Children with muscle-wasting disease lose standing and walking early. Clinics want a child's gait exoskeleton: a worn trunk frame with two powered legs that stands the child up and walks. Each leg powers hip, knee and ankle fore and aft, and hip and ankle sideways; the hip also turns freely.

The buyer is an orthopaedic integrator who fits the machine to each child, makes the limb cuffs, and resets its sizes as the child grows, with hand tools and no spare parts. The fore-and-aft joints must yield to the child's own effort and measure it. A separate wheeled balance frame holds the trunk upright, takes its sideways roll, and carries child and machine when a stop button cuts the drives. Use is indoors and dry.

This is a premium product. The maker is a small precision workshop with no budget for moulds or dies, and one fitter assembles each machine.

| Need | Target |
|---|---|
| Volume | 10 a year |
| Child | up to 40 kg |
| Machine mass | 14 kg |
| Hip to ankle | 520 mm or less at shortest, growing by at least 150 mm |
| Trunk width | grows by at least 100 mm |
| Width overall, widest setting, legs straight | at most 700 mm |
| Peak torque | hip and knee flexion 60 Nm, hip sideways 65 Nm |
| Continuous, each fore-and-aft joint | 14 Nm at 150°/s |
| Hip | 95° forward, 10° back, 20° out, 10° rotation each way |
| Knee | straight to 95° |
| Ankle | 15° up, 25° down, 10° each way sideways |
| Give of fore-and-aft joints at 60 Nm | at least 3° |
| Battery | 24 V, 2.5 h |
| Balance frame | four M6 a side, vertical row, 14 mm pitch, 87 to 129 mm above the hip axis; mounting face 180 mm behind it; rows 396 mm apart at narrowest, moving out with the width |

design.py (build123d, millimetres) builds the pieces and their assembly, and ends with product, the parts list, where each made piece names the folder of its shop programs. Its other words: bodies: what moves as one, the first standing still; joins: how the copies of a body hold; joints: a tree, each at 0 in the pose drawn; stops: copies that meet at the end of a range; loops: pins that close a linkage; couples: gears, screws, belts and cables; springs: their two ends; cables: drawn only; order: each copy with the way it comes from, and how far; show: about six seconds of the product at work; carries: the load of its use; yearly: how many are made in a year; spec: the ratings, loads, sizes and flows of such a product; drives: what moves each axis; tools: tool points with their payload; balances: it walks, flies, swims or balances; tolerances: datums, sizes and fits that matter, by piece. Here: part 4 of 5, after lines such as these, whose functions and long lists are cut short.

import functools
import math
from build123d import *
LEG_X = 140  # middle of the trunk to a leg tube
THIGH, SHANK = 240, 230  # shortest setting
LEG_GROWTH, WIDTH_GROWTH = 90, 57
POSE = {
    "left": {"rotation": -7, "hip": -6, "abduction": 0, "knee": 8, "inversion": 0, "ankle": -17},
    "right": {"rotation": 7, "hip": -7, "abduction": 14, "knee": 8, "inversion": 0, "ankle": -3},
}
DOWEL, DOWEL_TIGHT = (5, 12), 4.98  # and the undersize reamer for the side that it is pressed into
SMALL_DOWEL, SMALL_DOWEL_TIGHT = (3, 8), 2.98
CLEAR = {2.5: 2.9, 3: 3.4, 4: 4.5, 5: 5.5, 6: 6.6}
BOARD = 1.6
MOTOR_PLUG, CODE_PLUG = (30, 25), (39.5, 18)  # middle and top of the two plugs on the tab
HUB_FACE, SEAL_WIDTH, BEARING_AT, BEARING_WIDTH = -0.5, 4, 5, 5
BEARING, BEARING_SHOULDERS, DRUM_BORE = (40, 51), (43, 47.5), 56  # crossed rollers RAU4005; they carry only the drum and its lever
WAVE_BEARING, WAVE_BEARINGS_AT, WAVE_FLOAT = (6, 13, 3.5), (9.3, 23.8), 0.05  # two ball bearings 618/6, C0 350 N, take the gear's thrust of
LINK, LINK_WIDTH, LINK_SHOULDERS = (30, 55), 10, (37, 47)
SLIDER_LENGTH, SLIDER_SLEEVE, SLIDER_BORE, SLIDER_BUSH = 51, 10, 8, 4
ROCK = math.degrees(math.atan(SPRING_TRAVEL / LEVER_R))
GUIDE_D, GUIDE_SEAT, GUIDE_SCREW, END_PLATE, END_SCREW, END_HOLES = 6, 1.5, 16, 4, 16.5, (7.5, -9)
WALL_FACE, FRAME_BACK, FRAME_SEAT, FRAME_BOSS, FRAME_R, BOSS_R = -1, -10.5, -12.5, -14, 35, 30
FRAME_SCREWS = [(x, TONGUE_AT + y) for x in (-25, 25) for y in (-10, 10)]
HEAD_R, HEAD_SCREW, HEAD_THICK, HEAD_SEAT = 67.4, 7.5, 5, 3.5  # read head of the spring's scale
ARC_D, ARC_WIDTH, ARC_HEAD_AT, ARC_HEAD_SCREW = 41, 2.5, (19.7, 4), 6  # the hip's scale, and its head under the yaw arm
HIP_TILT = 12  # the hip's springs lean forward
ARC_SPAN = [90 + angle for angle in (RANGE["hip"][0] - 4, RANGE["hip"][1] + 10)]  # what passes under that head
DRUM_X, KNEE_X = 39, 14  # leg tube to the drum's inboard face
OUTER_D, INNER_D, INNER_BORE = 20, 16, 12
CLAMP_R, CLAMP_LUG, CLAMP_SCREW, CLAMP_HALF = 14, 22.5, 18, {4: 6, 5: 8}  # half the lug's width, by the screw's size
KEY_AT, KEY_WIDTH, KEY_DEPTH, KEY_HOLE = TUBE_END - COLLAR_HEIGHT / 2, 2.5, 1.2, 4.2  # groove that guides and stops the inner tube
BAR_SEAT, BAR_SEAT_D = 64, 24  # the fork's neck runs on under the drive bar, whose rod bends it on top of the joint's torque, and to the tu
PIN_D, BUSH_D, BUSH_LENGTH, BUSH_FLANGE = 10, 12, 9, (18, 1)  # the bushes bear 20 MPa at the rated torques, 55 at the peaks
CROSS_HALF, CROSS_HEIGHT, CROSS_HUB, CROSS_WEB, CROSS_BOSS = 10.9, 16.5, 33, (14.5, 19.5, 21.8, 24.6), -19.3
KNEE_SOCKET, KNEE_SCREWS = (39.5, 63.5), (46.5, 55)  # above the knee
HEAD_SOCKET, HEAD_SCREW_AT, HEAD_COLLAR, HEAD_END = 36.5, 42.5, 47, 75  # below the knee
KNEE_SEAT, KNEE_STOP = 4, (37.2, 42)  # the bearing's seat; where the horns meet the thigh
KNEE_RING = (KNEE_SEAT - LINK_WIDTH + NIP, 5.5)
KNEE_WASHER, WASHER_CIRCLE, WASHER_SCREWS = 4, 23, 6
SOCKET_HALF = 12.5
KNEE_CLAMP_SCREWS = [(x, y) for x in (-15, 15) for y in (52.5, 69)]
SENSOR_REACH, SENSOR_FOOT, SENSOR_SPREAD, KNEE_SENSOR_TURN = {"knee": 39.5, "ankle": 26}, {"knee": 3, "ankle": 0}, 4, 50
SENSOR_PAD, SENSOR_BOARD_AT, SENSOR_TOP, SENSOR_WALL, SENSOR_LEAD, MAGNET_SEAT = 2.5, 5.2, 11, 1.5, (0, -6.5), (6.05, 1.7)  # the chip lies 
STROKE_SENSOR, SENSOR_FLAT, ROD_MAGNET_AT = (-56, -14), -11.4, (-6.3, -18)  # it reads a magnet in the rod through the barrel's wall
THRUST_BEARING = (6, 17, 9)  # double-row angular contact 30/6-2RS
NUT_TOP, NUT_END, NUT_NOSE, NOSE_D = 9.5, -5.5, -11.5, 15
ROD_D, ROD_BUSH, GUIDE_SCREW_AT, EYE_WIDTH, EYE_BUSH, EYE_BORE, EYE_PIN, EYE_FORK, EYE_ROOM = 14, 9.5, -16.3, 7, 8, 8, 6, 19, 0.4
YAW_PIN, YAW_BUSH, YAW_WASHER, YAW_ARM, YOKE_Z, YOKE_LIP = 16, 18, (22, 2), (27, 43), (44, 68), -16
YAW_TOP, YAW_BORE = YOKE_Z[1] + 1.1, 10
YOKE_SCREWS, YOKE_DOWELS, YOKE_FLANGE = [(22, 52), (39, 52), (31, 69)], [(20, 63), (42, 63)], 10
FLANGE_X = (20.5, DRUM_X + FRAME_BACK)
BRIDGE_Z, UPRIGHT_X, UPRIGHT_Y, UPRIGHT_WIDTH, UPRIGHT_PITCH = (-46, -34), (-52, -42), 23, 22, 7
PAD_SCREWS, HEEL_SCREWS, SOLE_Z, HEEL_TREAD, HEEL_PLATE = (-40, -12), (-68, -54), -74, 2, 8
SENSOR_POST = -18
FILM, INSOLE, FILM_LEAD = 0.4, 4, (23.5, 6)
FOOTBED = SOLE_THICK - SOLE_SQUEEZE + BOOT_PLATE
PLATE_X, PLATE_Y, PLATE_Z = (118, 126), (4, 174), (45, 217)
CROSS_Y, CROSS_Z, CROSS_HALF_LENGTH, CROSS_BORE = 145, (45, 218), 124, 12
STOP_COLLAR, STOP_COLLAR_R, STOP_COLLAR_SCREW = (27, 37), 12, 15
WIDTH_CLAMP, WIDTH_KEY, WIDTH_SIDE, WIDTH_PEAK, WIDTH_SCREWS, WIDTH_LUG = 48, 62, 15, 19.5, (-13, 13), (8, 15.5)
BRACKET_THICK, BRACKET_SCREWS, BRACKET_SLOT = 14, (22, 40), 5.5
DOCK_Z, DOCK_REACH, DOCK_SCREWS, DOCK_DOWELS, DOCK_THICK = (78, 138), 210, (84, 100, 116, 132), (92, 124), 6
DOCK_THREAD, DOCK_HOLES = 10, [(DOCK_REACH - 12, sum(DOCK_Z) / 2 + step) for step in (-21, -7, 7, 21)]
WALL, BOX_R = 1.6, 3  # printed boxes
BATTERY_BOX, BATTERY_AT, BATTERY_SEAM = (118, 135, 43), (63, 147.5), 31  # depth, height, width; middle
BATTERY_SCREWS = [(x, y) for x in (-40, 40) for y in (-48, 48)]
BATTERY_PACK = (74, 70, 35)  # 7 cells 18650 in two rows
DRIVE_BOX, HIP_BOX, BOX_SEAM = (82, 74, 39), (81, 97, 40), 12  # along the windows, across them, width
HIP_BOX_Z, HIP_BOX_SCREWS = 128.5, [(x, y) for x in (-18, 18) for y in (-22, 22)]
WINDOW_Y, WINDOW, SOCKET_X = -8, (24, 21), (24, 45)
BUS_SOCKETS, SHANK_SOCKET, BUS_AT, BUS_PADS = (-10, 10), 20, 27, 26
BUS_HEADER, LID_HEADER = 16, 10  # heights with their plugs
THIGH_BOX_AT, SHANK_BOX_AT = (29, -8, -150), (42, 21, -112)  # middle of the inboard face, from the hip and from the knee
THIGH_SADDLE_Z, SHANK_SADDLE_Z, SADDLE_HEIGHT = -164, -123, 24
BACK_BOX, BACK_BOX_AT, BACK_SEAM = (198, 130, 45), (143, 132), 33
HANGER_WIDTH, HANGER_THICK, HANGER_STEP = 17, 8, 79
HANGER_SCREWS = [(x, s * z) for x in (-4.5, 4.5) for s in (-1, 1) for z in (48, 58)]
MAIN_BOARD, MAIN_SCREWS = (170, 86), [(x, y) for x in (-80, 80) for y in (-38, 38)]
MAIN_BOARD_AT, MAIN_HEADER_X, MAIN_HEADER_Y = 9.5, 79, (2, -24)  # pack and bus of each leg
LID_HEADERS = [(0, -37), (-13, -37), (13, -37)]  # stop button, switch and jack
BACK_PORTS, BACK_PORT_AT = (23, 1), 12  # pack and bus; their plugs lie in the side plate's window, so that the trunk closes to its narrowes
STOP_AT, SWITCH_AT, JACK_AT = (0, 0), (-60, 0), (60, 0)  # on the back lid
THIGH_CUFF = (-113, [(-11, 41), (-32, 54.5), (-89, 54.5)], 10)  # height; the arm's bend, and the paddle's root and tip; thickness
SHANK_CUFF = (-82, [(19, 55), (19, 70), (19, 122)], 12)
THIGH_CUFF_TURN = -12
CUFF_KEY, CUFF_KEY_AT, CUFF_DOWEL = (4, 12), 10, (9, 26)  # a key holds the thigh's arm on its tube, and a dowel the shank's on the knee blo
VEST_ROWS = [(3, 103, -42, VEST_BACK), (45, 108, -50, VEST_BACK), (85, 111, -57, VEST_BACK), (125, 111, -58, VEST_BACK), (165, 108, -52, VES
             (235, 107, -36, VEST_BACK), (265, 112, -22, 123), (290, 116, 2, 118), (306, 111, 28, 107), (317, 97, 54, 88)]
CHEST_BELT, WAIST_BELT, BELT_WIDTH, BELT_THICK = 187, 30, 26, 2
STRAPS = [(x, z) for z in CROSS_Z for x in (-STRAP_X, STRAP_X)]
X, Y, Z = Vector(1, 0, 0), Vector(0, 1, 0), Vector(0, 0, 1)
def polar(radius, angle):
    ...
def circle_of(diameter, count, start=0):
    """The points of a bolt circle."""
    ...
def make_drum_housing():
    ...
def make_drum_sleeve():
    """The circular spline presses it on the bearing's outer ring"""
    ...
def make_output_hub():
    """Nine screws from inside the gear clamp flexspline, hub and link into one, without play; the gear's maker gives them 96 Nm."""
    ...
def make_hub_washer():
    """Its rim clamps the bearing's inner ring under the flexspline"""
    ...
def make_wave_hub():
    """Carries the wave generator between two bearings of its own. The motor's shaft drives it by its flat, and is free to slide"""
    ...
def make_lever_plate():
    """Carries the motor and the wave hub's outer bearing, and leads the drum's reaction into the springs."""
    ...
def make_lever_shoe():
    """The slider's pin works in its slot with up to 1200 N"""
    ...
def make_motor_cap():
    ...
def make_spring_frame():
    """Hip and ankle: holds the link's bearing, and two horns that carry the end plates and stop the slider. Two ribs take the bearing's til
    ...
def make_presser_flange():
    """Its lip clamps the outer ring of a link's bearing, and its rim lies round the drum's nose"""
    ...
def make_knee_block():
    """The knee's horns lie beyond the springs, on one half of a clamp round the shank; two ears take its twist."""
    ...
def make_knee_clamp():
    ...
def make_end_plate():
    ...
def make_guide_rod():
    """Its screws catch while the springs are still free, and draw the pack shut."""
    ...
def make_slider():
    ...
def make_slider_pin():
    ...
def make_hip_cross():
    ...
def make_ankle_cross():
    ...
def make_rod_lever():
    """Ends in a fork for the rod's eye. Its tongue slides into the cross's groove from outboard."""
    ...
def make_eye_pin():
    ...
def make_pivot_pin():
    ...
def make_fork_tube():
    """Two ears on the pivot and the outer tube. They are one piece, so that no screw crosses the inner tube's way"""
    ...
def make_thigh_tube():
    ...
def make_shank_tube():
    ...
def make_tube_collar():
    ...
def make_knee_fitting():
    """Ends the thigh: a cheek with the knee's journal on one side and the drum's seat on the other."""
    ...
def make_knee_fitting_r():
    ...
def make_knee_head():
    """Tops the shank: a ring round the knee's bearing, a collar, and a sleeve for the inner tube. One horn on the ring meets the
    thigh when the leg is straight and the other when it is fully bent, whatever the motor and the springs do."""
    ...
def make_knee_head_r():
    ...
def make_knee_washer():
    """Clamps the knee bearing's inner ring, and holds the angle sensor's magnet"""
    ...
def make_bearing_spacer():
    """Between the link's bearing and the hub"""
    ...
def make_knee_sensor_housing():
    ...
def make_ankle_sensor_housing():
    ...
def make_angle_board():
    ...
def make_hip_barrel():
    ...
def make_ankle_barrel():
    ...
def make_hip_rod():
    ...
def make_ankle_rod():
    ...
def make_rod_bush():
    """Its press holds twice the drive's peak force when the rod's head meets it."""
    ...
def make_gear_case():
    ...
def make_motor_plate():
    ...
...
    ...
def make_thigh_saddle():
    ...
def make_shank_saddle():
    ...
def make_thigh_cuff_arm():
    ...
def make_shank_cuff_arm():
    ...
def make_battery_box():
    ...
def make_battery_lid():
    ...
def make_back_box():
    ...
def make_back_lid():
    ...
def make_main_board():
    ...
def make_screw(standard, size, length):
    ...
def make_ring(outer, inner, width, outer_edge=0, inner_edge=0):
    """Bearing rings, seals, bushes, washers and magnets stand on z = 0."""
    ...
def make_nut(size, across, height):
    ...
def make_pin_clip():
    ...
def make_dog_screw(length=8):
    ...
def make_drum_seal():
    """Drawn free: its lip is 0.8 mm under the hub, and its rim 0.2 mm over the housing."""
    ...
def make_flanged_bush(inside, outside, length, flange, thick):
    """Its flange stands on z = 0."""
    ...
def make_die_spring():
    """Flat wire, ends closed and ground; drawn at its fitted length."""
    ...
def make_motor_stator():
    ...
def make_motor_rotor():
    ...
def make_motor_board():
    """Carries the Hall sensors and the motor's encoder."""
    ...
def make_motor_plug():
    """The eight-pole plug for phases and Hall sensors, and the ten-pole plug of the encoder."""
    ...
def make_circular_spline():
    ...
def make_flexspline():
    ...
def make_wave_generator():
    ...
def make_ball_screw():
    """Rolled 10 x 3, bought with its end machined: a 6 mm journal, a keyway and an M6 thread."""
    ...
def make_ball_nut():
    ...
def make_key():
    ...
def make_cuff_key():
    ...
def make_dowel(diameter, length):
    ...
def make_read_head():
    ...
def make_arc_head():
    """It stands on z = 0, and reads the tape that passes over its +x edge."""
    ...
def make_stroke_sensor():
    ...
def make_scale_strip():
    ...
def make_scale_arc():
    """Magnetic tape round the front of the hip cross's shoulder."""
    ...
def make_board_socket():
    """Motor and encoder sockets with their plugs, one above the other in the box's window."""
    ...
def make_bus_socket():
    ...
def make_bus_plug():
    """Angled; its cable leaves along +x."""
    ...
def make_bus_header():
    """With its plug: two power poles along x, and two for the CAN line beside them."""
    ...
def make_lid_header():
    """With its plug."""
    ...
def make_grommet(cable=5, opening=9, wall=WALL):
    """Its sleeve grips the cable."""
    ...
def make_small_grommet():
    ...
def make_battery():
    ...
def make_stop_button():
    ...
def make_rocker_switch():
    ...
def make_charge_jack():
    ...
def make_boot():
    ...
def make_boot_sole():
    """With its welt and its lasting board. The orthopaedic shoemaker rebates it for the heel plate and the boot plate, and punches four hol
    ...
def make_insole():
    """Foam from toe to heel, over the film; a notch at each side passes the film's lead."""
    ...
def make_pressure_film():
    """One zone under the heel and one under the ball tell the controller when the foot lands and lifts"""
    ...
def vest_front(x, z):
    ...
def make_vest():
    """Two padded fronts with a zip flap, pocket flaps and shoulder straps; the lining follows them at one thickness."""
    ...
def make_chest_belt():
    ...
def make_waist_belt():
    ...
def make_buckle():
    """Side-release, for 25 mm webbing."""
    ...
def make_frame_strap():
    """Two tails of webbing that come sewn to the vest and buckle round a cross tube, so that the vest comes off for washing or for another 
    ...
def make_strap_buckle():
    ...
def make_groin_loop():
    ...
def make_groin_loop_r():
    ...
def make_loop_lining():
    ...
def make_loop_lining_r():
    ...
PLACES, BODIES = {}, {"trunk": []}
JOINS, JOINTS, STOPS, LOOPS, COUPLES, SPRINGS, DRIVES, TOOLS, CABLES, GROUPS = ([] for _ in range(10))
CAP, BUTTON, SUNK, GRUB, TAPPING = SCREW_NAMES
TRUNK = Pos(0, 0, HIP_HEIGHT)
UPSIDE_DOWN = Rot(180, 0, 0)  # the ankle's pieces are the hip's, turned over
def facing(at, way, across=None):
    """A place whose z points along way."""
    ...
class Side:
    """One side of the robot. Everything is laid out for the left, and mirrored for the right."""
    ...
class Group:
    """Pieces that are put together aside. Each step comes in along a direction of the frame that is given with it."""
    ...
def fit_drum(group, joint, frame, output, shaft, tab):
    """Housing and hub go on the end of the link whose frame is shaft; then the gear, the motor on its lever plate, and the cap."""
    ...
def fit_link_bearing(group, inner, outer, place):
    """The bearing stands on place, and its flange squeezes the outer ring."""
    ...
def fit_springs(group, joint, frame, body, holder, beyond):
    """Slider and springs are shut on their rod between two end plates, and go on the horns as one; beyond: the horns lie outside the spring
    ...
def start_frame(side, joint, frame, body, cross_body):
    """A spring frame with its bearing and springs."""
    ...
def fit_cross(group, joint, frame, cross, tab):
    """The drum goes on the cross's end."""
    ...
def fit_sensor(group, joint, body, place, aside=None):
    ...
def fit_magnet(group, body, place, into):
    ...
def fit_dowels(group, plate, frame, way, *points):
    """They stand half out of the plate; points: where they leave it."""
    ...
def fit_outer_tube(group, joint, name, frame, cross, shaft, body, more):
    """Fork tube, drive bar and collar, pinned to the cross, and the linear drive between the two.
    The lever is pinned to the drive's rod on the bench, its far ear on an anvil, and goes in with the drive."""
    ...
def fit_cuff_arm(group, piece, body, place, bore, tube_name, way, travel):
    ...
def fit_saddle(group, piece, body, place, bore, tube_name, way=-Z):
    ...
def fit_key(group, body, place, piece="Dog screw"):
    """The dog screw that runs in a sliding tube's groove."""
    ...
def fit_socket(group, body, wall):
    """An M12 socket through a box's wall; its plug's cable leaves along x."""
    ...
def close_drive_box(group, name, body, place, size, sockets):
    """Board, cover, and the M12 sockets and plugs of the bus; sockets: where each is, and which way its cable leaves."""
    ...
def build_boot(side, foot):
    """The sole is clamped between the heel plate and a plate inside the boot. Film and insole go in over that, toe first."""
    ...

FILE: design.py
def build_leg(side):
    """Returns the leg, and the frames that its cables start from."""
    pose = POSE[side.name]
    yaw = TRUNK * Pos(LEG_X, 0, 0) * Rot(0, 0, pose["rotation"])
    hip = yaw * Rot(-pose["hip"], 0, 0)
    thigh = hip * Rot(0, -pose["abduction"], 0)
    knee = thigh * Pos(0, 0, -THIGH)
    shank = knee * Rot(pose["knee"], 0, 0)
    ankle = shank * Pos(0, 0, -SHANK)
    gimbal = ankle * Rot(0, pose["inversion"], 0)
    foot = gimbal * Rot(pose["ankle"], 0, 0)
    drum_at = lambda link, x, lever: link * Pos(x, 0, 0) * Rot(lever, 0, 0) * Plane.YZ.location
    hip_drum, knee_drum, ankle_drum = drum_at(yaw, DRUM_X, HIP_TILT), drum_at(shank, KNEE_X, 180), drum_at(foot, DRUM_X, -90)
    at = {"yaw": yaw, "hip": hip, "thigh": thigh, "shank": shank, "foot": foot, "hip drum": hip_drum, "knee drum": knee_drum, "ankle drum": ankle_drum}

    # Hip and upper thigh
    leg = start_frame(side, "hip", hip_drum, "hip block", "hip cross")
    at["yaw arm"] = leg.put(side.handed("Yaw arm"), "hip block", yaw, -X)
    leg.screws(BUTTON, 4, 14, "hip block", yaw, -X, *[(FLANGE_X[0], *tilted(*spot)) for spot in FRAME_SCREWS])
    leg.put("Yaw pin", "hip block", yaw, -Z, 60, join=(at["yaw arm"], "press"))
    at["hip head"] = yaw * Pos(*ARC_HEAD_AT, YAW_ARM[0]) * UPSIDE_DOWN
    leg.put("Arc head", "hip block", at["hip head"], travel=10, symmetry="Y", aside=X * -50)
    leg.screws(CAP, 2.5, 8, "hip block", at["hip head"], Z, *[(0, y, 2.5) for y in (-ARC_HEAD_SCREW, ARC_HEAD_SCREW)])
    shaft = Group(side, "hip shaft")
    hip_cross = shaft.put("Hip cross", "hip cross", hip, symmetry="Z")
    shaft.put("Scale arc", "hip cross", hip * Pos(CROSS_WEB[-1] - ARC_WIDTH / 2, 0, 0) * Plane.YZ.location, Vector(*polar(1, sum(ARC_SPAN) / 2)), symmetry="Z", join=(hip_cross, "glue"))
    leg.take(shaft, hip, -X)
    at["hip motor"] = fit_cross(leg, "hip", hip_drum, hip, 120)

    def cuff_arm(link, outer):
        ring = thigh * Pos(0, 0, THIGH_CUFF[0])
        link.put("Cuff key", "thigh", ring, Y, 10)
        fit_cuff_arm(link, "Thigh cuff arm", "thigh", ring * Rot(0, 0, THIGH_CUFF_TURN), BAR_SEAT_D, outer, -Z, 60)

    thigh_outer, at["abduction motor"], at["abduction barrel"] = fit_outer_tube(leg, "hip", "abduction", thigh, hip, hip_cross, "thigh", cuff_arm)

    # Knee, between the two inner tubes
    middle = Group(side, "knee")
    thigh_inner = middle.put("Thigh tube", "lower thigh", thigh)
    fit_saddle(middle, "Thigh saddle", "lower thigh", thigh * Pos(0, 0, THIGH_SADDLE_Z), INNER_D, thigh_inner)
    knee_fitting = middle.put(side.handed("Knee fitting"), "lower thigh", knee, -Z)
    middle.screws(BUTTON, 4, 25, "lower thigh", knee, Y, *[(0, SOCKET_HALF, z) for z in KNEE_SCREWS])
    head = Group(side, "knee head")
    knee_head = head.put(side.handed("Knee head"), "shank", shank)
    inboard = lambda link, x: link * facing((x, 0, 0), -X, Y)
    fit_link_bearing(head, "lower thigh", "shank", inboard(shank, KNEE_SEAT))
    shank_inner = head.put("Shank tube", "shank", ankle * UPSIDE_DOWN, travel=60)
    head.screws(BUTTON, 4, 25, "shank", shank, Y, (0, SOCKET_HALF, -HEAD_SCREW_AT))
    block = head.put("Knee block", "shank", knee_drum)
    head.put("Knee clamp", "shank", knee_drum, -Z)
    head.screws(CAP, 4, 12, "shank", knee_drum, -Z, *[(x, y, -5.5 - KNEE_X) for x, y in KNEE_CLAMP_SCREWS])
    fit_springs(head, "knee", knee_drum, "shank", block, beyond=True)
    head.put("Dowel", "shank", shank * UPSIDE_DOWN * Pos(*CUFF_DOWEL, HEAD_END - DOWEL[1] / 2), travel=15, join=(block, "press"))
    fit_cuff_arm(head, "Shank cuff arm", "shank", shank * Pos(0, 0, SHANK_CUFF[0]) * UPSIDE_DOWN, INNER_D, shank_inner, Z, 150)
    middle.take(head, knee, -X)
    washer = middle.put("Knee washer", "lower thigh", inboard(knee, KNEE_SEAT - LINK_WIDTH))
    face = KNEE_SEAT - LINK_WIDTH - KNEE_WASHER
    middle.screws(SUNK, 3, 10, "lower thigh", knee, -X, *[(face, y, z) for y, z in circle_of(WASHER_CIRCLE, WASHER_SCREWS)])
    fit_magnet(middle, "lower thigh", inboard(knee, face), washer)
    at["knee sensor"] = inboard(shank * Rot(KNEE_SENSOR_TURN + 180, 0, 0), KNEE_RING[0] - SENSOR_FOOT["knee"])
    fit_sensor(middle, "knee", "shank", at["knee sensor"])
    at["knee motor"] = fit_drum(middle, "knee", knee_drum, "lower thigh", knee, 120 * side.sign)
    at["thigh box"] = box = thigh * facing(THIGH_BOX_AT, X, Y)
    middle.put("Thigh base", "lower thigh", box)
    middle.screws(TAPPING, 2.9, 9.5, "lower thigh", box, -Z, *[(u, v, -3) for u, v in thigh_saddle_screws()])
    at["thigh plugs"] = close_drive_box(middle, "thigh", "lower thigh", box, DRIVE_BOX, zip(BUS_SOCKETS, (Vector(-1, 0, -1), -Z)))
    leg.take(middle, thigh, -Z, 140)
    thigh_key = fit_key(leg, "thigh", thigh * Pos(0, 0, -KEY_AT), "Long dog screw")

    # Ankle, lower shank and foot
    lower = start_frame(side, "ankle", ankle_drum, "foot", "ankle cross")
    cross = lower.put("Ankle cross", "ankle cross", gimbal * UPSIDE_DOWN, -X, symmetry="Z")
    at["ankle motor"] = fit_cross(lower, "ankle", ankle_drum, gimbal * UPSIDE_DOWN, 60)
    fit_magnet(lower, "ankle cross", inboard(gimbal, CROSS_BOSS), cross)
    saddle = lambda link, outer: fit_saddle(link, "Shank saddle", "lower shank", shank * Pos(0, 0, SHANK_SADDLE_Z), BAR_SEAT_D, outer, Z)
    shank_outer, at["inversion motor"], at["inversion barrel"] = fit_outer_tube(lower, "ankle", "inversion", ankle * UPSIDE_DOWN, gimbal * UPSIDE_DOWN, cross, "lower shank", saddle)
    bracket = lower.put(side.handed("Foot bracket"), "foot", foot, -X, 80)
    for z, y in FRAME_SCREWS:
        lower.screws(BUTTON, 4, round(FLANGE_X[1] - flange_face(z)) + 6, "foot", foot, -X, (flange_face(z), y, z), aside=Y * 50)
    at["ankle sensor"] = inboard(foot, SENSOR_POST)
    fit_sensor(lower, "ankle", "foot", at["ankle sensor"], aside=X * -50)
    lower.put("Upright", "foot", foot * Pos(0, UPRIGHT_Y, 0), -X, symmetry="Y")
    lower.screws(CAP, 4, 16, "foot", foot, -X, *[(UPRIGHT_X[0], UPRIGHT_Y, z) for z in PAD_SCREWS])
    shoe, heel, at["boot"] = build_boot(side, foot)
    lower.take(shoe, foot, -X)
    lower.screws(CAP, 4, 16, "foot", foot, X, *[(UPRIGHT_X[1], UPRIGHT_Y, z) for z in HEEL_SCREWS])
    at["shank box"] = box = shank * facing(SHANK_BOX_AT, X, -Z)
    lower.put("Shank base", "lower shank", box, symmetry="Y")
    lower.screws(TAPPING, 2.9, 9.5, "lower shank", box, Z, *[(x, y, WALL) for x, y in shank_saddle_screws()])
    at["shank plugs"] = close_drive_box(lower, "shank", "lower shank", box, DRIVE_BOX, [(SHANK_SOCKET, -Z)])
    leg.take(lower, shank, -Z, 140)
    shank_key = fit_key(leg, "lower shank", ankle * UPSIDE_DOWN * Pos(0, 0, -KEY_AT), "Long dog screw")

    # The chain of joints; each drum floats between its driven joint and its springs
    rock = lambda joint: {"range": [-ROCK, ROCK], **side.off_stop(joint)}
    side.hinge("hip spring", "hip block", "hip drum", yaw, -X, (DRUM_X, 0, 0), **rock("hip"))
    side.hinge("hip flexion", "hip drum", "hip cross", yaw, -X, (DRUM_X + BEARING_AT, 0, 0), range=side.span("hip"))
    side.hinge("hip abduction", "hip cross", "thigh", hip, -Y, range=side.span("abduction"))
    side.slide("thigh length", "thigh", "lower thigh", thigh * Pos(0, 0, -KEY_AT), -Z, (0, LEG_GROWTH), (thigh_key, thigh_inner), holds_by=[thigh_outer, thigh_inner], lifted=True)
    side.hinge("knee flexion", "lower thigh", "knee drum", knee, X, (KNEE_X + BEARING_AT, 0, 0), range=side.span("knee"))
    side.hinge("knee spring", "knee drum", "shank", knee, X, (KNEE_X, 0, 0), **rock("knee"))
    side.slide("shank length", "shank", "lower shank", ankle * Pos(0, 0, KEY_AT), -Z, (0, LEG_GROWTH), (shank_key, shank_inner), holds_by=[shank_outer, shank_inner], lifted=True)
    side.hinge("ankle inversion", "lower shank", "ankle cross", ankle, Y, range=side.span("inversion"))
    side.hinge("ankle flexion", "ankle cross", "ankle drum", gimbal, X, (DRUM_X + BEARING_AT, 0, 0), range=side.span("ankle"))
    side.hinge("ankle spring", "ankle drum", "foot", gimbal, X, (DRUM_X, 0, 0), **rock("ankle"))
    side.stops("hip flexion", side.span("hip"), (hip_cross, at["yaw arm"]), (thigh_outer, at["yaw arm"]))
    side.stops("knee flexion", side.span("knee"), *2 * [(knee_head, knee_fitting)])
    side.stops("ankle flexion", side.span("ankle"), *2 * [(cross, bracket)])
    TOOLS.append({"on": heel, "at": side.point(at["boot"]), "payload_kg": 3})
    return leg, at

def build_flank(side, tubes):
    """A side plate with its sleeves, boxes and leg."""
    flank, plate_x = Group(side, "flank"), sum(PLATE_X) / 2
    plate = flank.put("Side plate", "flank", TRUNK * Pos(plate_x, 0, 0))
    sleeves, keys = [], []
    for z, inward in zip(CROSS_Z, (1, -1)):
        line = TRUNK * facing((0, CROSS_Y, z), X, Z)
        bracket = TRUNK * facing((PLATE_X[0] - BRACKET_THICK / 2, CROSS_Y, z), -inward * X, -Y)
        holder = flank.put("Tube bracket", "flank", bracket, inward * Z, symmetry="Z")
        flank.screws(CAP, 4, 20, "flank", bracket, inward * Z, *[(0, y, inward * BRACKET_THICK / 2) for y in BRACKET_SCREWS])
        sleeves.append(flank.put("Width sleeve", "flank", line, -Z, join=(holder, "clamp")))
        flank.screws(CAP, 4, 12, "flank", bracket, -X, (-CLAMP_HALF[4], -CLAMP_SCREW, 0))
        clamp = TRUNK * facing((WIDTH_KEY, CROSS_Y, z), inward * X, inward * Z)
        flank.put("Width clamp", "flank", clamp, -inward * Z, 60, "Z", join=(sleeves[-1], "clamp"))
        flank.screws(CAP, 4, 16, "flank", clamp, -X, *[(-WIDTH_LUG[0], -WIDTH_LUG[1], s) for s in WIDTH_SCREWS])
        keys.append(line)
    fit_dowels(flank, plate, TRUNK, Y, *[(plate_x, PLATE_Y[1], z) for z in DOCK_DOWELS])
    flank.put("Docking plate", "flank", TRUNK * Pos(0, PLATE_Y[1] + DOCK_THICK / 2, 0), Y, symmetry="Y")
    flank.screws(CAP, 4, DOCK_THICK + DOCK_THREAD, "flank", TRUNK, Y, *[(plate_x, PLATE_Y[1] + DOCK_THICK, z) for z in DOCK_SCREWS])
    hip = TRUNK * Pos(LEG_X, 0, 0)
    fit_dowels(flank, plate, TRUNK, X, *[(PLATE_X[1], y, z) for y, z in YOKE_DOWELS])
    yoke = flank.put(side.handed("Hip yoke"), "flank", hip, X)
    flank.screws(CAP, 5, 18, "flank", TRUNK, X, *[(PLATE_X[1] + YOKE_FLANGE, y, z) for y, z in YOKE_SCREWS])
    flank.put("Yaw bush", "flank", hip * Pos(0, 0, YOKE_Z[1]), travel=15, join=(yoke, "press"))
    flank.put("Yaw bush", "flank", hip * Pos(0, 0, YOKE_Z[0]) * UPSIDE_DOWN, join=(yoke, "press"))
    leg, at = build_leg(side)
    flank.take(leg, hip, -Z, 70)
    flank.put("Washer M6", "hip block", hip * Pos(0, 0, YAW_TOP), travel=20)
    flank.screws(BUTTON, 6, 12, "hip block", hip, Z, (0, 0, YAW_TOP + YAW_WASHER[1]))
    at["battery box"] = box = TRUNK * facing((PLATE_X[1], *BATTERY_AT), X, Y)
    flank.put("Battery box", "flank", box, symmetry="Y")
    flank.screws(CAP, 3, 8, "flank", box, Z, *[(x, y, WALL) for x, y in BATTERY_SCREWS])
    flank.put("Grommet", "flank", box * facing((BATTERY_BOX[0] / 2, 0, 22), X), travel=10)
    flank.put("Battery", "flank", box * Pos(0, 0, WALL))
    lid, at["hip box"] = Group(side, "battery lid"), TRUNK * facing((PLATE_X[1] + BATTERY_BOX[2], BATTERY_AT[0], HIP_BOX_Z), X, -Z)
    lid.put("Battery lid", "flank", box)
    lid.put("Hip base", "flank", at["hip box"])
    lid.screws(TAPPING, 2.9, 9.5, "flank", at["hip box"], -Z, *[(x, y, -WALL) for x, y in HIP_BOX_SCREWS])
    flank.take(lid, box, Z)
    flank.screws(TAPPING, 2.9, 9.5, "flank", box, Z, *[(x, y, BATTERY_SEAM + 2) for x, y in corners(BATTERY_BOX)])
    at["hip plugs"] = close_drive_box(flank, "hip", "flank", at["hip box"], HIP_BOX, [(x, -Z) for x in BUS_SOCKETS])
    frame = Group(side, "")
    frame.steps = ORDER
    frame.take(flank, TRUNK, X, 110)
    key = [fit_key(frame, "flank", line * Pos(0, 0, WIDTH_KEY)) for line in keys]
    side.slide("width", "trunk", "flank", keys[0] * Pos(0, 0, WIDTH_KEY), Z, (0, WIDTH_GROWTH), (key[0], tubes[0]), holds_by=[sleeves[0], tubes[0]])
    side.hinge("hip rotation", "flank", "hip block", hip, Z, (0, 0, sum(YOKE_Z) / 2), range=side.span("rotation"))
    STOPS.extend({"joint": side.body("hip rotation"), "at": end, "between": [at["yaw arm"], yoke]} for end in side.span("rotation"))
    return at


def back_port(box, way, y):
    """A socket in the back box's side; its cable leaves forward and down."""
    return box * facing((way * BACK_BOX[0] / 2, y, BACK_PORT_AT), way * X, -Y - Z)


def build_back(trunk):
    """Hanger, cross tubes and the box of the main board."""
    trunk.put("Hanger", "trunk", TRUNK)
    tubes = []
    for z in CROSS_Z:
        line = TRUNK * facing((0, CROSS_Y, z), X, Z)
        tubes.append(trunk.put("Cross tube", "trunk", line, travel=140))
        trunk.screws(CAP, 2.5, 8, "trunk", line, -Y, (0, -11.8, 0))
        for way in (1, -1):
            collar = TRUNK * facing((way * sum(STOP_COLLAR) / 2, CROSS_Y, z), -X, Y)
            trunk.put("Stop collar", "trunk", collar, -way * Z, 100, join=(tubes[-1], "clamp"))
            trunk.screws(CAP, 4, 12, "trunk", collar, -X, (-CLAMP_HALF[4], -STOP_COLLAR_SCREW, 0))
    box = TRUNK * facing((0, *BACK_BOX_AT), Y, -X)
    trunk.put("Back box", "trunk", box, travel=40)
    trunk.screws(TAPPING, 2.9, 13, "trunk", box, -Z, *[(x, y, 2.5 - HANGER_THICK) for x, y in HANGER_SCREWS])
    for way in (1, -1):
        for y in BACK_PORTS:
            fit_socket(trunk, "trunk", back_port(box, way, y))
    card, top = Group(trunk.side, "main board"), box * Pos(0, 0, MAIN_BOARD_AT + BOARD)
    board = card.put("Main board", "trunk", box * Pos(0, 0, MAIN_BOARD_AT))
    for way in (1, -1):
        for y in MAIN_HEADER_Y:
            card.put("Bus header", "trunk", top * Pos(way * MAIN_HEADER_X, y, 0) * Rot(0, 0, way * 90), join=(board, "solder"))
    for spot in LID_HEADERS:
        card.put("Lid header", "trunk", top * Pos(*spot), join=(board, "solder"))
    trunk.take(card, box, Z, 40)
    trunk.screws(TAPPING, 2.9, 9.5, "trunk", box, Z, *[(x, y, MAIN_BOARD_AT + BOARD) for x, y in MAIN_SCREWS])
    lid, face = Group(trunk.side, "back lid"), box * Pos(0, 0, BACK_BOX[2])
    panel = lid.put("Back lid", "trunk", box)
    lid.put("Stop button", "trunk", face * Pos(*STOP_AT))
    lid.put("Stop button nut", "trunk", face * Pos(*STOP_AT, -WALL - 3), -Z)
    lid.put("Power switch", "trunk", face * Pos(*SWITCH_AT), join=(panel, "snap"))
    lid.put("Charge jack", "trunk", face * Pos(*JACK_AT))
    lid.put("Jack nut", "trunk", face * Pos(*JACK_AT, -WALL - 4), -Z)
    trunk.take(lid, box, Z)
    trunk.screws(TAPPING, 2.9, 9.5, "trunk", box, Z, *[(x, y, BACK_SEAM + 2) for x, y in corners(BACK_BOX)])
    return tubes, box


def fit_harness(trunk):
    vest = trunk.copy("Vest", "trunk", TRUNK)
    parts = [trunk.copy(piece, "trunk", TRUNK) for piece in ("Chest belt", "Waist belt", "Groin loop", "Groin loop R", "Loop lining", "Loop lining R")]
    for x, z, lift, across in ((-48, CHEST_BELT, BELT_THICK + 0.6, X), (0, WAIST_BELT, BELT_THICK + 0.6, X), (70, 68, 3, Z), (-70, 68, 3, Z)):
        outward = Vector(vest_front(x + 1, z) - vest_front(x - 1, z), -2, (vest_front(x, z + 1) - vest_front(x, z - 1)) * across.Z).normalized()
        parts.append(trunk.copy("Buckle", "trunk", TRUNK * facing(Vector(x, vest_front(x, z), z) + outward * lift, outward, outward.cross(across).cross(outward))))
    parts += [trunk.copy("Buckle", "trunk", TRUNK * facing((x, 68, VEST_ROWS[-1][0]), Z, Y)) for x in (-68, 68)]
    trunk.step([vest, *parts], TRUNK, -Y, 260)
    for x, z in STRAPS:  # the straps are part of the harness as bought: here they are only passed round the tubes and buckled
        trunk.put("Frame strap", "trunk", TRUNK * Pos(x, CROSS_Y, z), Y, in_place="threaded")
        trunk.put("Strap buckle", "trunk", TRUNK * Pos(x, CROSS_Y, z), Y)


LEFT, RIGHT = Side("left"), Side("right")
TRUNK_GROUP = Group(LEFT, "trunk")
ORDER = TRUNK_GROUP.steps
CROSS_TUBES, BACK = build_back(TRUNK_GROUP)
FRAMES = {side: build_flank(side, CROSS_TUBES) for side in (LEFT, RIGHT)}
fit_harness(TRUNK_GROUP)


# ======================================================================== Cables
# Supply: two packs of 25.2 V, 30 A, each through a 20 A fuse and two 30 A relays in series on the main board to the bus of its own leg (24 V, with CAN).
#   A leg's three boards share a budget of 16 A in the mean, which the M12 plugs and 1.5 mm2 wires bear, and 26 A for 2 s. Hip and knee at 60 Nm and 60 degrees
#   a second, as in rising from a seat, take 15 A from the bus, since their 13 A flow at little more than half the voltage.
#   Logic: 5 V, 0.6 A from a step-down converter on the main board and on each drive board, and 3.3 V from that. The charge jack takes 29.4 V, 2 A.
# Stop button: feeds, with the power switch, the coils of all four relays and arms the precharge, and so cuts both buses. The legs then yield, and the balance
#   frame carries the child. Each bus is charged from its own 20 A fuse through a resettable fuse, a transistor and 10 ohms, for 0.2 s at most. The relays close
#   only once their bus is charged, and not at all if a welded contact shows between them.
# Bus: main board > hip board > thigh board > shank board, in round grey cables between M12 plugs. A jumper on each shank board ends the CAN line.
# Motors, 3.2 A rated and 13 A peak (5.4 A sideways), each with a coloured ribbon for phases and Hall sensors and a grey one for its encoder:
#   hip board: hip flexion; thigh board: hip abduction and knee; shank board: ankle inversion and ankle flexion. There are no brakes and no fans.
# Sensors, in thin black leads to the board that drives their joint. All are absolute and run on 3.3 V, so nothing is lost at a stop and no joint is ever homed:
#   a head on each of the six springs, a tape head at the hip, an angle board at knee and ankle, a sensor on each linear drive's barrel, and a film in each boot.
RED, BLACK, WHITE, CLOTH = "#e0301e plastic", "#161616 plastic", "#e9e6da plastic", "#0e0e10 fabric"
RAINBOW, GREY, BUS, LEAD = ["#b5502a plastic", "#e0a020 plastic", "#4f8f4a plastic", "#8a6f9e plastic"], "#a9a59a plastic", "#7d7d7a plastic", "black rubber"
STRAND, BUS_D, LEAD_D = 2, 5, 2
UPPER, LOWER = BOARD_AT + BOARD + 15, BOARD_AT + BOARD + 5  # the two plugs in a box's window


def cable(side, diameter, finish, *stations):
    """Each station is a body, a frame, a point in it and the way that the cable runs there."""
    through = [[side.body(body), side.point(frame, point), side.way(frame, Vector(*way).normalized())] for body, frame, point, way in stations]
    CABLES.append({"d": diameter, "finish": finish, "through": through})


def ribbons(side, box, motor, *loop):
    """The two ribbons from a box's window to a motor. box: body, frame, end; motor: body, frame, hand; loop: stations with the way across the ribbon."""
    (box_body, box_frame, end), (motor_body, motor_frame, hand) = box, motor
    for colours, reach, level, plug, beside in ((RAINBOW, SOCKET_X[1], UPPER, MOTOR_PLUG, 0), ([GREY, GREY], SOCKET_X[1] - 3, LOWER, CODE_PLUG, 1)):
        for k, colour in enumerate(colours):
            across = STRAND * (k - 1.5 + 4 * beside)
            start = box_body, box_frame, (end * reach, WINDOW_Y + across - 2 * beside, level), (end, 0, 0)
            middle = [(body, frame, Vector(*point) + Vector(*width).normalized() * across, way) for body, frame, point, way, width in loop]
            cable(side, STRAND, colour, start, *middle, (motor_body, motor_frame, (hand * (across - 2 * beside), *plug), -Z))


def wire_leg(side, at):
    yaw, thigh, shank, foot, left = at["yaw"], at["thigh"], at["shank"], at["foot"], side.sign > 0
    plate = TRUNK * Pos(LEG_X, 0, 0)
    hip_box, thigh_box, shank_box = ("flank", at["hip box"]), ("lower thigh", at["thigh box"]), ("lower shank", at["shank box"])

    # Motors
    ribbons(side, (*hip_box, 1), ("hip drum", at["hip motor"], -1),
            ("flank", plate, (73, 50, 30), (0.15, -0.1, -1), Y), ("hip drum", yaw, (89, 22, -46), (0.4, -1, -0.3), (0, 0.3, -1)), ("hip drum", yaw, (109, -15, -38), (0, -0.6, 1), (0, -1, -0.6)))
    if left:
        ribbons(side, (*thigh_box, -1), ("knee drum", at["knee motor"], 1),
                ("lower thigh", thigh, (66, -72, -180), (0.6, 0.1, -1), (0, -1, 0)), ("lower thigh", thigh, (86, -25, -218), (0.1, 1, -0.75), (0, -0.6, -0.8)),
                ("knee drum", shank, (93, 24, -14), (0.4, 1, 0.4), (0, 0.4, -1)))
        ribbons(side, (*thigh_box, 1), ("abduction barrel", at["abduction motor"], 1),
                ("lower thigh", thigh, (56, 54, -186), (0, 0.2, -1), Y), ("abduction barrel", thigh, (72, 58, -210), (1, -0.1, 0.1), (0.3, 1, 0)))
    else:
        ribbons(side, (*thigh_box, -1), ("knee drum", at["knee motor"], 1),
                ("lower thigh", thigh, (52, -70, -186), (0, 0, -1), (0, -1, 0)), ("knee drum", shank, (62, -56, -12), (0.5, 0.7, -0.6), (0, -0.6, -0.8)),
                ("knee drum", shank, (82, -32, -4), (0.3, 0.4, 1), (0, -1, 0.4)))
        ribbons(side, (*thigh_box, 1), ("abduction barrel", at["abduction motor"], -1),
                ("lower thigh", thigh, (52, 56, -186), (-0.1, 0.4, -1), (0, 1, 0.4)), ("abduction barrel", thigh, (36, 79, -207), (-0.6, 0.8, 0.3), (0.6, 0.6, 0)))
    ribbons(side, (*shank_box, -1), ("inversion barrel", at["inversion motor"], 1),
            ("lower shank", shank, (84, -8, -54), (0.1, -1, 0.2), Z), ("inversion barrel", shank, (66, -58, -44), (-0.5, -1, -0.1), (1, -0.5, 0)))
    ribbons(side, (*shank_box, 1), ("ankle drum", at["ankle motor"], 1),
            ("lower shank", shank, (82, 4, -179), (0.6, -1, 0), (1, 0.6, 0)), ("ankle drum", shank, (100, -12, -190), (0.5, 0, -1), (1, 0, 0.5)), ("ankle drum", shank, (107, 6, -206), (0, 1, 0), Z))

    # Bus; the loops pay out when the trunk is set wider or a leg longer
    end = lambda body, plug, way: (body, plug, (26, 0, 17.5), X * way)
    port = lambda y: end("trunk", back_port(BACK, -1, y), -1)
    pack = "flank", at["battery box"]
    cable(side, BUS_D, LEAD, (*pack, (BATTERY_PACK[0] / 2 - 7, 0, 22), X), (*pack, (BATTERY_BOX[0] / 2 + 2, 0, 22), X), ("flank", plate, (26, 150, 172), (0.6, 0.3, 1)),
          ("flank", plate, (56, 156, 168), (0.3, 0, -1)), ("flank", plate, (30, 136, 130), (-1, -0.3, -0.1)), ("flank", plate, (-10, 129, 129), (-1, 0, 0)), port(BACK_PORTS[0]))
    cable(side, BUS_D, BUS, end("flank", at["hip plugs"][0], 1), ("flank", plate, (14, 150, 120), (0.1, 0.6, -1)), ("flank", plate, (38, 162, 80), (0.3, 0, -1)), ("flank", plate, (20, 158, 58), (-1, -0.3, 0)),
          ("flank", plate, (0, 140, 80), (-0.3, -0.6, 1)), ("flank", plate, (-12, 128, 102), (-1, 0, 0.8)), port(BACK_PORTS[1]))
    cable(side, BUS_D, BUS, end("flank", at["hip plugs"][1], 1), ("flank", plate, (12, 129, 96), (0, 0, -1)), ("flank", plate, (0, 122, -52), (-0.1, -0.8, -1)),
          ("thigh", thigh, (-27, 30, -56), (-0.1, -1, 0.2)), ("thigh", thigh, (-18, -36, -68), (0.5, -0.7, -0.6)), ("lower thigh", thigh, (12, -56, -94), (1, -0.1, -0.2)), end("lower thigh", at["thigh plugs"][0], -1))
    cable(side, BUS_D, BUS, end("lower thigh", at["thigh plugs"][1], 1), ("lower thigh", thigh, (6, 21, -96.5), (-1, 0.6, -0.1)), ("lower thigh", thigh, (-24, 22, -128), (-0.1, -0.3, -1)),
          ("lower thigh", thigh, (-27, 12, -205), -Z), ("shank", shank, (-26, 18, -48), (0.1, 0.1, -1)), ("lower shank", shank, (-22, 36, -160), (0.2, 0.7, -1)),
          ("lower shank", shank, (-2, 72, -166), (0.7, 0.3, 0.7)), end("lower shank", at["shank plugs"][0], -1))

    # Inside the boxes each socket's lead has slack to lift the cover, and ends in a plug
    for (body, box), size, sockets in ((hip_box, HIP_BOX, BUS_SOCKETS), (thigh_box, DRIVE_BOX, BUS_SOCKETS), (shank_box, DRIVE_BOX, [SHANK_SOCKET])):
        for x in sockets:
            way, header = math.copysign(1, x), BUS_SOCKETS[x > 0]
            cable(side, 3, LEAD, (body, box, (x, size[1] / 2 - WALL - 4, BUS_AT + 3), -Y), (body, box, (way * 20, 12, 33), -Y), (body, box, (way * 11, -22, 24), (-way, 0, -0.3)),
                  (body, box, (way * 4, 6, 28), (0, 1, 0.4)), (body, box, (header, BUS_PADS, BOARD_AT + BOARD + BUS_HEADER), (0, 0.6, -1)))
    for y, header in zip(BACK_PORTS, MAIN_HEADER_Y):
        cable(side, 3, LEAD, ("trunk", BACK, (WALL + 4 - BACK_BOX[0] / 2, y, BACK_PORT_AT + 3), (0.6, 0, 1)), ("trunk", BACK, (-85, (y + header) / 2 + 1, 39), (0.3, -1, 0)),
              ("trunk", BACK, (-MAIN_HEADER_X, header, MAIN_BOARD_AT + BOARD + BUS_HEADER), -Z))

    # Sensors
    plug = lambda box, end, across: (*box, (end * (SOCKET_X[1] - 3), WINDOW_Y + across, LOWER), X * -end)
    head = lambda body, drum: (body, drum, (0, HEAD_R + 1, WALL_FACE + HEAD_THICK), Z)
    sensor = lambda body, housing: [(body, housing, (*SENSOR_LEAD, z), Z) for z in (SENSOR_BOARD_AT + BOARD, SENSOR_TOP + 1.5)]
    stroke = lambda name: (f"{name} barrel", at[f"{name} barrel"], (SENSOR_FLAT - 5, 0, STROKE_SENSOR[1] - 3), -X)
    cable(side, LEAD_D, LEAD, head("hip block", at["hip drum"]), ("hip block", yaw, (53, -8, 76), (0.6, 0.5, 0.2)), ("hip block", yaw, (67, 14, 68), (0, 1, -0.6)), ("flank", plate, (54, 44, 64), (-0.5, 1, 0.2)), plug(hip_box, 1, -7))
    cable(side, LEAD_D, LEAD, ("hip block", at["hip head"], (-3.3, -ARC_HEAD_SCREW, 2), -X), ("hip block", yaw, (12, 19, 30), (0, 0.3, 1)), ("hip block", yaw, (15, 22, 60), (0.2, 0.2, 1)),
          ("flank", plate, (26, 54, 70), (1, 0.6, -0.1)), plug(hip_box, 1, -3))
    cable(side, LEAD_D, LEAD, stroke("abduction"), ("thigh", thigh, (16, 58, -90), (-0.2, 0.6, -1)), ("thigh", thigh, (9, 102, -104), (0, 1, -0.5)), ("lower thigh", thigh, (8, 118, -146), (0, -0.2, -1)),
          ("lower thigh", thigh, (14, 80, -178), (0.3, -1, -0.1)), ("lower thigh", thigh, (36, 52, -175), (0.6, -0.7, 0.5)), plug(thigh_box, 1, 7))  # its loop pays out with the thigh's length
    for start, apart, across in ((sensor("shank", at["knee sensor"]), 0, -7),
                                 ([head("shank", at["knee drum"]), ("shank", shank, (44, -22, -70), (0.2, -1, 0)), ("shank", shank, (24, -50, -68), (-1, -0.2, 0.1)), ("shank", shank, (-24, -14, -20), (-0.1, 0.3, 1))], 3, -3)):
        cable(side, LEAD_D, LEAD, *start, ("lower thigh", thigh, (-25, -14 - apart, -214), (0.1, -0.4, 1)), ("lower thigh", thigh, (8, -56 - apart, -176), (1, -0.4, 0.3)), plug(thigh_box, -1, across))
    cable(side, LEAD_D, LEAD, stroke("inversion"), ("lower shank", shank, (20, -50, -130), (0, 0.1, 1)), ("lower shank", shank, (25, -28, -92), (0.6, 0.7, 0.4)), ("lower shank", shank, (46, -8, -66), (0.4, 0.6, 0.8)), plug(shank_box, -1, 7))
    cable(side, LEAD_D, LEAD, head("foot", at["ankle drum"]), ("foot", foot, (55, 76, 18), (0.2, 0.1, 1)), ("foot", foot, (61, 70, 56), (0.1, -0.8, 0.6)), ("lower shank", shank, (57, 30, -184), (0, -1, 0)), plug(shank_box, 1, -3))
    cable(side, LEAD_D, LEAD, *sensor("foot", at["ankle sensor"]), ("foot", foot, (-38, 4, 22), (0, 0.2, 1)), ("lower shank", shank, (-14, 28, -178), (1, 0.3, 0.2)), ("lower shank", shank, (40, 16, -182), (1, -0.5, 0)), plug(shank_box, 1, -7))
    cable(side, 1, LEAD, ("foot", at["boot"], (*FILM_LEAD, FOOTBED + FILM), Z), ("foot", at["boot"], (23, 6, 45), Z), ("foot", at["boot"], (19, 4, 92), Z), ("foot", at["boot"], (30, 10, 108), X),
          ("lower shank", shank, (-14, 31, -175), (1, 0.3, 0.2)), ("lower shank", shank, (40, 20, -180), (1, -0.4, 0)), plug(shank_box, 1, 7))


for side, frames in FRAMES.items():
    wire_leg(side, frames)
for (x, y), depth, (u, v) in zip((STOP_AT, SWITCH_AT, JACK_AT), (20, 17, 13), LID_HEADERS):  # with slack to lift the lid
    for across, colour in ((-1.25, RED), (1.25, BLACK)):
        way = math.copysign(1, -x)
        loop = [((x + across, -40, 22 + across), -Y), (((x + u) / 2, -57, 17 + across), X * way)] if x else [((across + 6, v, 24), (0, -1, -0.3)), ((across + 5, -57, 23), Z)]
        cable(LEFT, 1.6, colour, ("trunk", BACK, (x + across, y, BACK_BOX[2] - depth), (0, -1, -0.3)), *[("trunk", BACK, *station) for station in loop],
              ("trunk", BACK, (u + across, -46, 31), Y), ("trunk", BACK, (u + across, v, MAIN_BOARD_AT + BOARD + LID_HEADER), -Z))


def copies(piece, shape):
    return [place * shape for place in PLACES[piece]]


if __name__ == "__main__":
    assembly = Compound(children=[
        *copies("Drum housing", make_drum_housing()),  # Drum housing
        *copies("Output hub", make_output_hub()),  # Output hub
        *copies("Drum sleeve", make_drum_sleeve()),  # Drum sleeve
        *copies("Wave hub", make_wave_hub()),  # Wave hub
        *copies("Lever plate", make_lever_plate()),  # Lever plate
        *copies("Spring frame", make_spring_frame()),  # Spring frame
        *copies("Knee block", make_knee_block()),  # Knee block
        *copies("End plate", make_end_plate()),  # End plate
        *copies("Slider", make_slider()),  # Slider
        *copies("Hip cross", make_hip_cross()),  # Hip cross
        *copies("Ankle cross", make_ankle_cross()),  # Ankle cross
        *copies("Rod lever", make_rod_lever()),  # Rod lever
        *copies("Fork tube", make_fork_tube()),  # Fork tube
        *copies("Thigh tube", make_thigh_tube()),  # Thigh tube
        *copies("Shank tube", make_shank_tube()),  # Shank tube
        *copies("Tube collar", make_tube_collar()),  # Tube collar
        *copies("Knee fitting", make_knee_fitting()),  # Knee fitting
        *copies("Knee fitting R", make_knee_fitting_r()),  # Knee fitting R
        *copies("Knee head", make_knee_head()),  # Knee head
        *copies("Knee head R", make_knee_head_r()),  # Knee head R
        *copies("Knee washer", make_knee_washer()),  # Knee washer
        *copies("Bearing spacer", make_bearing_spacer()),  # Bearing spacer
        *copies("Hip barrel", make_hip_barrel()),  # Hip barrel
        *copies("Ankle barrel", make_ankle_barrel()),  # Ankle barrel
        *copies("Gear case", make_gear_case()),  # Gear case
        *copies("Motor plate", make_motor_plate()),  # Motor plate
        *copies("Drive bar", make_drive_bar()),  # Drive bar
        *copies("Cheek", make_cheek()),  # Cheek
        *copies("Hip cheek", make_hip_cheek()),  # Hip cheek
        *copies("Yaw arm", make_yaw_arm()),  # Yaw arm
        *copies("Yaw arm R", make_yaw_arm_r()),  # Yaw arm R
        *copies("Hip yoke", make_hip_yoke()),  # Hip yoke
        *copies("Hip yoke R", make_hip_yoke_r()),  # Hip yoke R
        *copies("Foot bracket", make_foot_bracket()),  # Foot bracket
        *copies("Foot bracket R", make_foot_bracket_r()),  # Foot bracket R
        *copies("Upright", make_upright()),  # Upright
        *copies("Heel plate", make_heel_plate()),  # Heel plate
        *copies("Heel plate R", make_heel_plate_r()),  # Heel plate R
        *copies("Boot plate", make_boot_plate()),  # Boot plate
        *copies("Heel tread", make_heel_tread()),  # Heel tread
        *copies("Side plate", make_side_plate()),  # Side plate
        *copies("Docking plate", make_docking_plate()),  # Docking plate
        *copies("Stop collar", make_stop_collar()),  # Stop collar
        *copies("Width sleeve", make_width_sleeve()),  # Width sleeve
        *copies("Hip rod", make_hip_rod()),  # Hip rod
        *copies("Ankle rod", make_ankle_rod()),  # Ankle rod
        *copies("Knee clamp", make_knee_clamp()),  # Knee clamp
        *copies("Width clamp", make_width_clamp()),  # Width clamp
        *copies("Tube bracket", make_tube_bracket()),  # Tube bracket
        *copies("Thigh cuff arm", make_thigh_cuff_arm()),  # Thigh cuff arm
        *copies("Shank cuff arm", make_shank_cuff_arm()),  # Shank cuff arm
        *copies("Cross tube", make_cross_tube()),  # Cross tube
        *copies("Lever shoe", make_lever_shoe()),  # Lever shoe
        *copies("Slider pin", make_slider_pin()),  # Slider pin
        *copies("Guide rod", make_guide_rod()),  # Guide rod
        *copies("Pivot pin", make_pivot_pin()),  # Pivot pin
        *copies("Eye pin", make_eye_pin()),  # Eye pin
        *copies("Yaw pin", make_yaw_pin()),  # Yaw pin
        *copies("Wheel", make_wheel()),  # Wheel
        *copies("Pinion", make_pinion()),  # Pinion
        *copies("Hub washer", make_hub_washer()),  # Hub washer
        *copies("Presser flange", make_presser_flange()),  # Presser flange
        *copies("Rod bush", make_rod_bush()),  # Rod bush
        *copies("Trunnion", make_trunnion()),  # Trunnion
        *copies("Motor cap", make_motor_cap()),  # Motor cap
        *copies("Thigh base", make_thigh_base()),  # Thigh base
        *copies("Shank base", make_shank_base()),  # Shank base
        *copies("Hip base", make_hip_base()),  # Hip base
        *copies("Thigh cover", make_thigh_cover()),  # Thigh cover
        *copies("Shank cover", make_shank_cover()),  # Shank cover
        *copies("Shank cover R", make_shank_cover_r()),  # Shank cover R
        *copies("Hip cover", make_hip_cover()),  # Hip cover
        *copies("Thigh saddle", make_thigh_saddle()),  # Thigh saddle
        *copies("Shank saddle", make_shank_saddle()),  # Shank saddle
        *copies("Battery box", make_battery_box()),  # Battery box
        *copies("Battery lid", make_battery_lid()),  # Battery lid
        *copies("Back box", make_back_box()),  # Back box
        *copies("Back lid", make_back_lid()),  # Back lid
        *copies("Hanger", make_hanger()),  # Hanger
        *copies("Sole clip", make_sole_clip()),  # Sole clip
        *copies("Inner clip", make_inner_clip()),  # Inner clip
        *copies("Knee sensor housing", make_knee_sensor_housing()),  # Knee sensor housing
        *copies("Ankle sensor housing", make_ankle_sensor_housing()),  # Ankle sensor housing
        *copies("Black motor cap", make_motor_cap()),  # Black motor cap
        *copies("Drive board", make_drive_board()),  # Drive board
        *copies("Main board", make_main_board()),  # Main board
        *copies("Angle board", make_angle_board()),  # Angle board
        *copies("Motor stator", make_motor_stator()),  # Motor stator
        *copies("Motor rotor", make_motor_rotor()),  # Motor rotor
        *copies("Motor board", make_motor_board()),  # Motor board
        *copies("Motor plug", make_motor_plug()),  # Motor plug
        *copies("Circular spline", make_circular_spline()),  # Circular spline
        *copies("Flexspline", make_flexspline()),  # Flexspline
        *copies("Wave generator", make_wave_generator()),  # Wave generator
        *copies("Ball screw", make_ball_screw()),  # Ball screw
        *copies("Ball nut", make_ball_nut()),  # Ball nut
        *copies("Joint bearing inner ring", make_ring(BEARING[0] + 5.2, BEARING[0], BEARING_WIDTH, inner_edge=0.2)),  # Joint bearing inner ring
        *copies("Joint bearing outer ring", make_ring(BEARING[1], BEARING[0] + 5.3, BEARING_WIDTH, outer_edge=0.2)),  # Joint bearing outer ring
        *copies("Thrust bearing inner ring", make_ring(11, THRUST_BEARING[0], THRUST_BEARING[2], inner_edge=0.2)),  # Thrust bearing inner ring
        *copies("Thrust bearing outer ring", make_ring(THRUST_BEARING[1], 11.1, THRUST_BEARING[2], outer_edge=0.2)),  # Thrust bearing outer ring
        *copies("Link bearing inner ring", make_ring(LINK[0] + 11.5, LINK[0], LINK_WIDTH, inner_edge=0.3)),  # Link bearing inner ring
        *copies("Link bearing outer ring", make_ring(LINK[1], LINK[0] + 11.6, LINK_WIDTH, outer_edge=0.3)),  # Link bearing outer ring
        *copies("Wave bearing inner ring", make_ring(8.4, WAVE_BEARING[0], WAVE_BEARING[2], inner_edge=0.15)),  # Wave bearing inner ring
        *copies("Wave bearing outer ring", make_ring(WAVE_BEARING[1], 8.5, WAVE_BEARING[2], outer_edge=0.15)),  # Wave bearing outer ring

        *copies("Drum seal", make_drum_seal()),  # Drum seal
        *copies("Die spring", make_die_spring()),  # Die spring
        *copies("Slider bush", make_ring(SLIDER_BORE, GUIDE_D, SLIDER_BUSH, outer_edge=0.2)),  # Slider bush
        *copies("Fork bush", make_flanged_bush(PIN_D, BUSH_D, BUSH_LENGTH, *BUSH_FLANGE)),  # Fork bush
        *copies("Eye bush", make_ring(EYE_BORE, EYE_PIN, EYE_BUSH, outer_edge=0.2)),  # Eye bush
        *copies("Yaw bush", make_flanged_bush(YAW_PIN, YAW_BUSH, 12, 24, 1)),  # Yaw bush
        *copies("Dowel", make_dowel(*DOWEL)),  # Dowel
        *copies("Small dowel", make_dowel(*SMALL_DOWEL)),  # Small dowel
        *copies("Pin clip", make_pin_clip()),  # Pin clip
        *copies("Key", make_key()),  # Key
        *copies("Cuff key", make_cuff_key()),  # Cuff key
        *copies("Dog screw", make_dog_screw()),  # Dog screw
        *copies("Long dog screw", make_dog_screw(10)),  # Long dog screw
        *copies("Nut M3", make_nut(3, 5.5, 2.4)),  # Nut M3
        *copies("Thin nut M6", make_nut(6, 10, 3.2)),  # Thin nut M6
        *copies("Washer M6", make_ring(YAW_WASHER[0], CLEAR[6], YAW_WASHER[1])),  # Washer M6
        *copies("Magnet", make_ring(6, 0, 3, outer_edge=0.2)),  # Magnet
        *copies("Angle magnet", make_ring(6, 0, 3, outer_edge=0.2)),  # Angle magnet
        *copies("Read head", make_read_head()),  # Read head
        *copies("Arc head", make_arc_head()),  # Arc head
        *copies("Stroke sensor", make_stroke_sensor()),  # Stroke sensor
        *copies("Scale strip", make_scale_strip()),  # Scale strip
        *copies("Scale arc", make_scale_arc()),  # Scale arc
        *copies("Board socket", make_board_socket()),  # Board socket
        *copies("Bus socket", make_bus_socket()),  # Bus socket
        *copies("Bus plug", make_bus_plug()),  # Bus plug
        *copies("Bus header", make_bus_header()),  # Bus header
        *copies("Lid header", make_lid_header()),  # Lid header
        *copies("Socket nut", make_nut(12, 14, 2.5)),  # Socket nut
        *copies("Grommet", make_grommet()),  # Grommet
        *copies("Small grommet", make_small_grommet()),  # Small grommet
        *copies("Battery", make_battery()),  # Battery
        *copies("Stop button", make_stop_button()),  # Stop button
        *copies("Stop button nut", make_nut(16, 19, 3)),  # Stop button nut
        *copies("Power switch", make_rocker_switch()),  # Power switch
        *copies("Charge jack", make_charge_jack()),  # Charge jack
        *copies("Jack nut", make_nut(8, 13, 4)),  # Jack nut
        *copies("Boot", make_boot()),  # Boot
        *copies("Boot sole", make_boot_sole()),  # Boot sole
        *copies("Insole", make_insole()),  # Insole
        *copies("Pressure film", make_pressure_film()),  # Pressure film
        *copies("Vest", make_vest()),  # Vest
        *copies("Chest belt", make_chest_belt()),  # Chest belt
        *copies("Waist belt", make_waist_belt()),  # Waist belt
        *copies("Groin loop", make_groin_loop()),  # Groin loop
        *copies("Groin loop R", make_groin_loop_r()),  # Groin loop R
        *copies("Loop lining", make_loop_lining()),  # Loop lining
        *copies("Loop lining R", make_loop_lining_r()),  # Loop lining R
        *copies("Buckle", make_buckle()),  # Buckle
        *copies("Frame strap", make_frame_strap()),  # Frame strap
        *copies("Strap buckle", make_strap_buckle()),  # Strap buckle
        *copies("Cap screw M2.5x8", make_screw(CAP, 2.5, 8)),  # Cap screw M2.5x8
        *copies("Tapping screw 2.9x13", make_screw(TAPPING, 2.9, 13)),  # Tapping screw 2.9x13
        *copies("Tapping screw 2.9x9.5", make_screw(TAPPING, 2.9, 9.5)),  # Tapping screw 2.9x9.5
        *copies("Cap screw M4x20", make_screw(CAP, 4, 20)),  # Cap screw M4x20
        *copies("Cap screw M4x12", make_screw(CAP, 4, 12)),  # Cap screw M4x12
        *copies("Cap screw M4x16", make_screw(CAP, 4, 16)),  # Cap screw M4x16
        *copies("Cap screw M5x16", make_screw(CAP, 5, 16)),  # Cap screw M5x16
        *copies("Cap screw M5x18", make_screw(CAP, 5, 18)),  # Cap screw M5x18
        *copies("Button screw M4x10", make_screw(BUTTON, 4, 10)),  # Button screw M4x10
        *copies("Button screw M4x14", make_screw(BUTTON, 4, 14)),  # Button screw M4x14
        *copies("Button screw M6x12", make_screw(BUTTON, 6, 12)),  # Button screw M6x12
        *copies("Button screw M3x6", make_screw(BUTTON, 3, 6)),  # Button screw M3x6
        *copies("Button screw M3x8", make_screw(BUTTON, 3, 8)),  # Button screw M3x8
        *copies("Button screw M4x20", make_screw(BUTTON, 4, 20)),  # Button screw M4x20
        *copies("Countersunk screw M3x10", make_screw(SUNK, 3, 10)),  # Countersunk screw M3x10
        *copies("Button screw M3x16", make_screw(BUTTON, 3, 16)),  # Button screw M3x16
        *copies("Cap screw M3x8", make_screw(CAP, 3, 8)),  # Cap screw M3x8
        *copies("Cap screw M4x14", make_screw(CAP, 4, 14)),  # Cap screw M4x14
        *copies("Cap screw M3x4", make_screw(CAP, 3, 4)),  # Cap screw M3x4
        *copies("Countersunk screw M3x8", make_screw(SUNK, 3, 8)),  # Countersunk screw M3x8
        *copies("Set screw M2.5x3", make_screw(GRUB, 2.5, 3)),  # Set screw M2.5x3
        *copies("Button screw M5x12", make_screw(BUTTON, 5, 12)),  # Button screw M5x12
        *copies("Cap screw M3x16", make_screw(CAP, 3, 16)),  # Cap screw M3x16
        *copies("Button screw M4x25", make_screw(BUTTON, 4, 25)),  # Button screw M4x25
        *copies("Button screw M3x10", make_screw(BUTTON, 3, 10)),  # Button screw M3x10
        *copies("Countersunk screw M3x6", make_screw(SUNK, 3, 6)),  # Countersunk screw M3x6
        *copies("Countersunk screw M4x12", make_screw(SUNK, 4, 12)),  # Countersunk screw M4x12
    ])


# ======================================================================== The product
def made(material, finish, *names, **more):
    return {name: {"folder": name.lower().replace(" ", "_"), "material": material, "finish": finish, **more} for name in names}


def bought(what, material, finish, grams, **more):
    return {"bought": what, "material": material, "finish": finish, "grams": grams, **more}


def thread(male, size, pitch, start, end):
    return {"male": male, "d": size, "pitch": pitch, "from": list(start), "to": list(end)}


def rings(name, what, grams):
    return {f"{name} {ring} ring": bought(what, "bearing steel 100Cr6", "steel", grams / 2) for ring in ("inner", "outer")}


ALLOY, STEEL, BRONZE, PRINTED = "aluminium 7075-T6", "alloy steel 42CrMo4", "phosphor bronze", "PA12"
MOTOR = "flat brushless motor 24 V 70 W, 43 mm, 128 mNm, with Hall sensors and encoder"
GEAR = "strain wave gear CSD-20-160-2A"
BALL_SCREW = "ball screw 10 x 3 with nut, end machined"
HARNESS = "child's walking harness, padded, with groin loops and four buckled back straps"
BOOT = "child's three-strap boot, size 26"
NOSE = thread(False, NOSE_D, 1, (0, 0, NUT_END), (0, 0, NUT_NOSE))

PIECES = {
    **made(ALLOY, "aluminium", "Drum housing", "Drum sleeve", "Output hub", "Wave hub", "Lever plate", "Spring frame", "Knee block", "End plate", "Slider", "Hip cross", "Ankle cross", "Rod lever", "Fork tube",
           "Tube collar", "Knee fitting", "Knee fitting R", "Knee head", "Knee head R", "Knee washer", "Bearing spacer", "Hip barrel", "Ankle barrel", "Gear case", "Motor plate", "Drive bar", "Cheek", "Hip cheek",
           "Yaw arm", "Yaw arm R", "Foot bracket", "Foot bracket R", "Upright", "Heel plate", "Heel plate R", "Boot plate", "Side plate", "Docking plate", "Stop collar", "Width sleeve",
           "Hub washer", "Presser flange"),
    **made(ALLOY, "aluminium", "Hip rod", "Ankle rod", threads=[NOSE]),
    **made("aluminium 6061-T6", "#18181a paint", "Knee clamp", "Width clamp", "Tube bracket"),
    **made(ALLOY, "#e0301e paint", "Thigh cuff arm", "Shank cuff arm"),
    **made("titanium grade 2", "#9a968e metal", "Cross tube"),
    **made("bearing steel 100Cr6", "steel", "Lever shoe", "Slider pin"),
    **made(STEEL, "steel", "Guide rod", "Pivot pin", "Eye pin", "Yaw pin", "Wheel", "Pinion"),
    **made(STEEL, "nickel", "Thigh tube", "Shank tube", "Hip yoke", "Hip yoke R"),
    **made("rubber NR", "black rubber", "Heel tread"),
    **made(BRONZE, "bronze", "Rod bush", "Trunnion"),
    **made(PRINTED, RED, "Motor cap", "Thigh base", "Shank base", "Hip base", "Thigh cover", "Shank cover", "Shank cover R", "Hip cover", "Thigh saddle", "Shank saddle", "Battery box",
           "Battery lid", "Back box", "Back lid", "Hanger", "Sole clip"),
    **made(PRINTED, BLACK, "Knee sensor housing", "Ankle sensor housing", "Inner clip"),
    **made(PRINTED, BLACK, "Black motor cap", folder="motor_cap"),
    **made("FR4", "green", "Drive board", "Main board", "Angle board"),
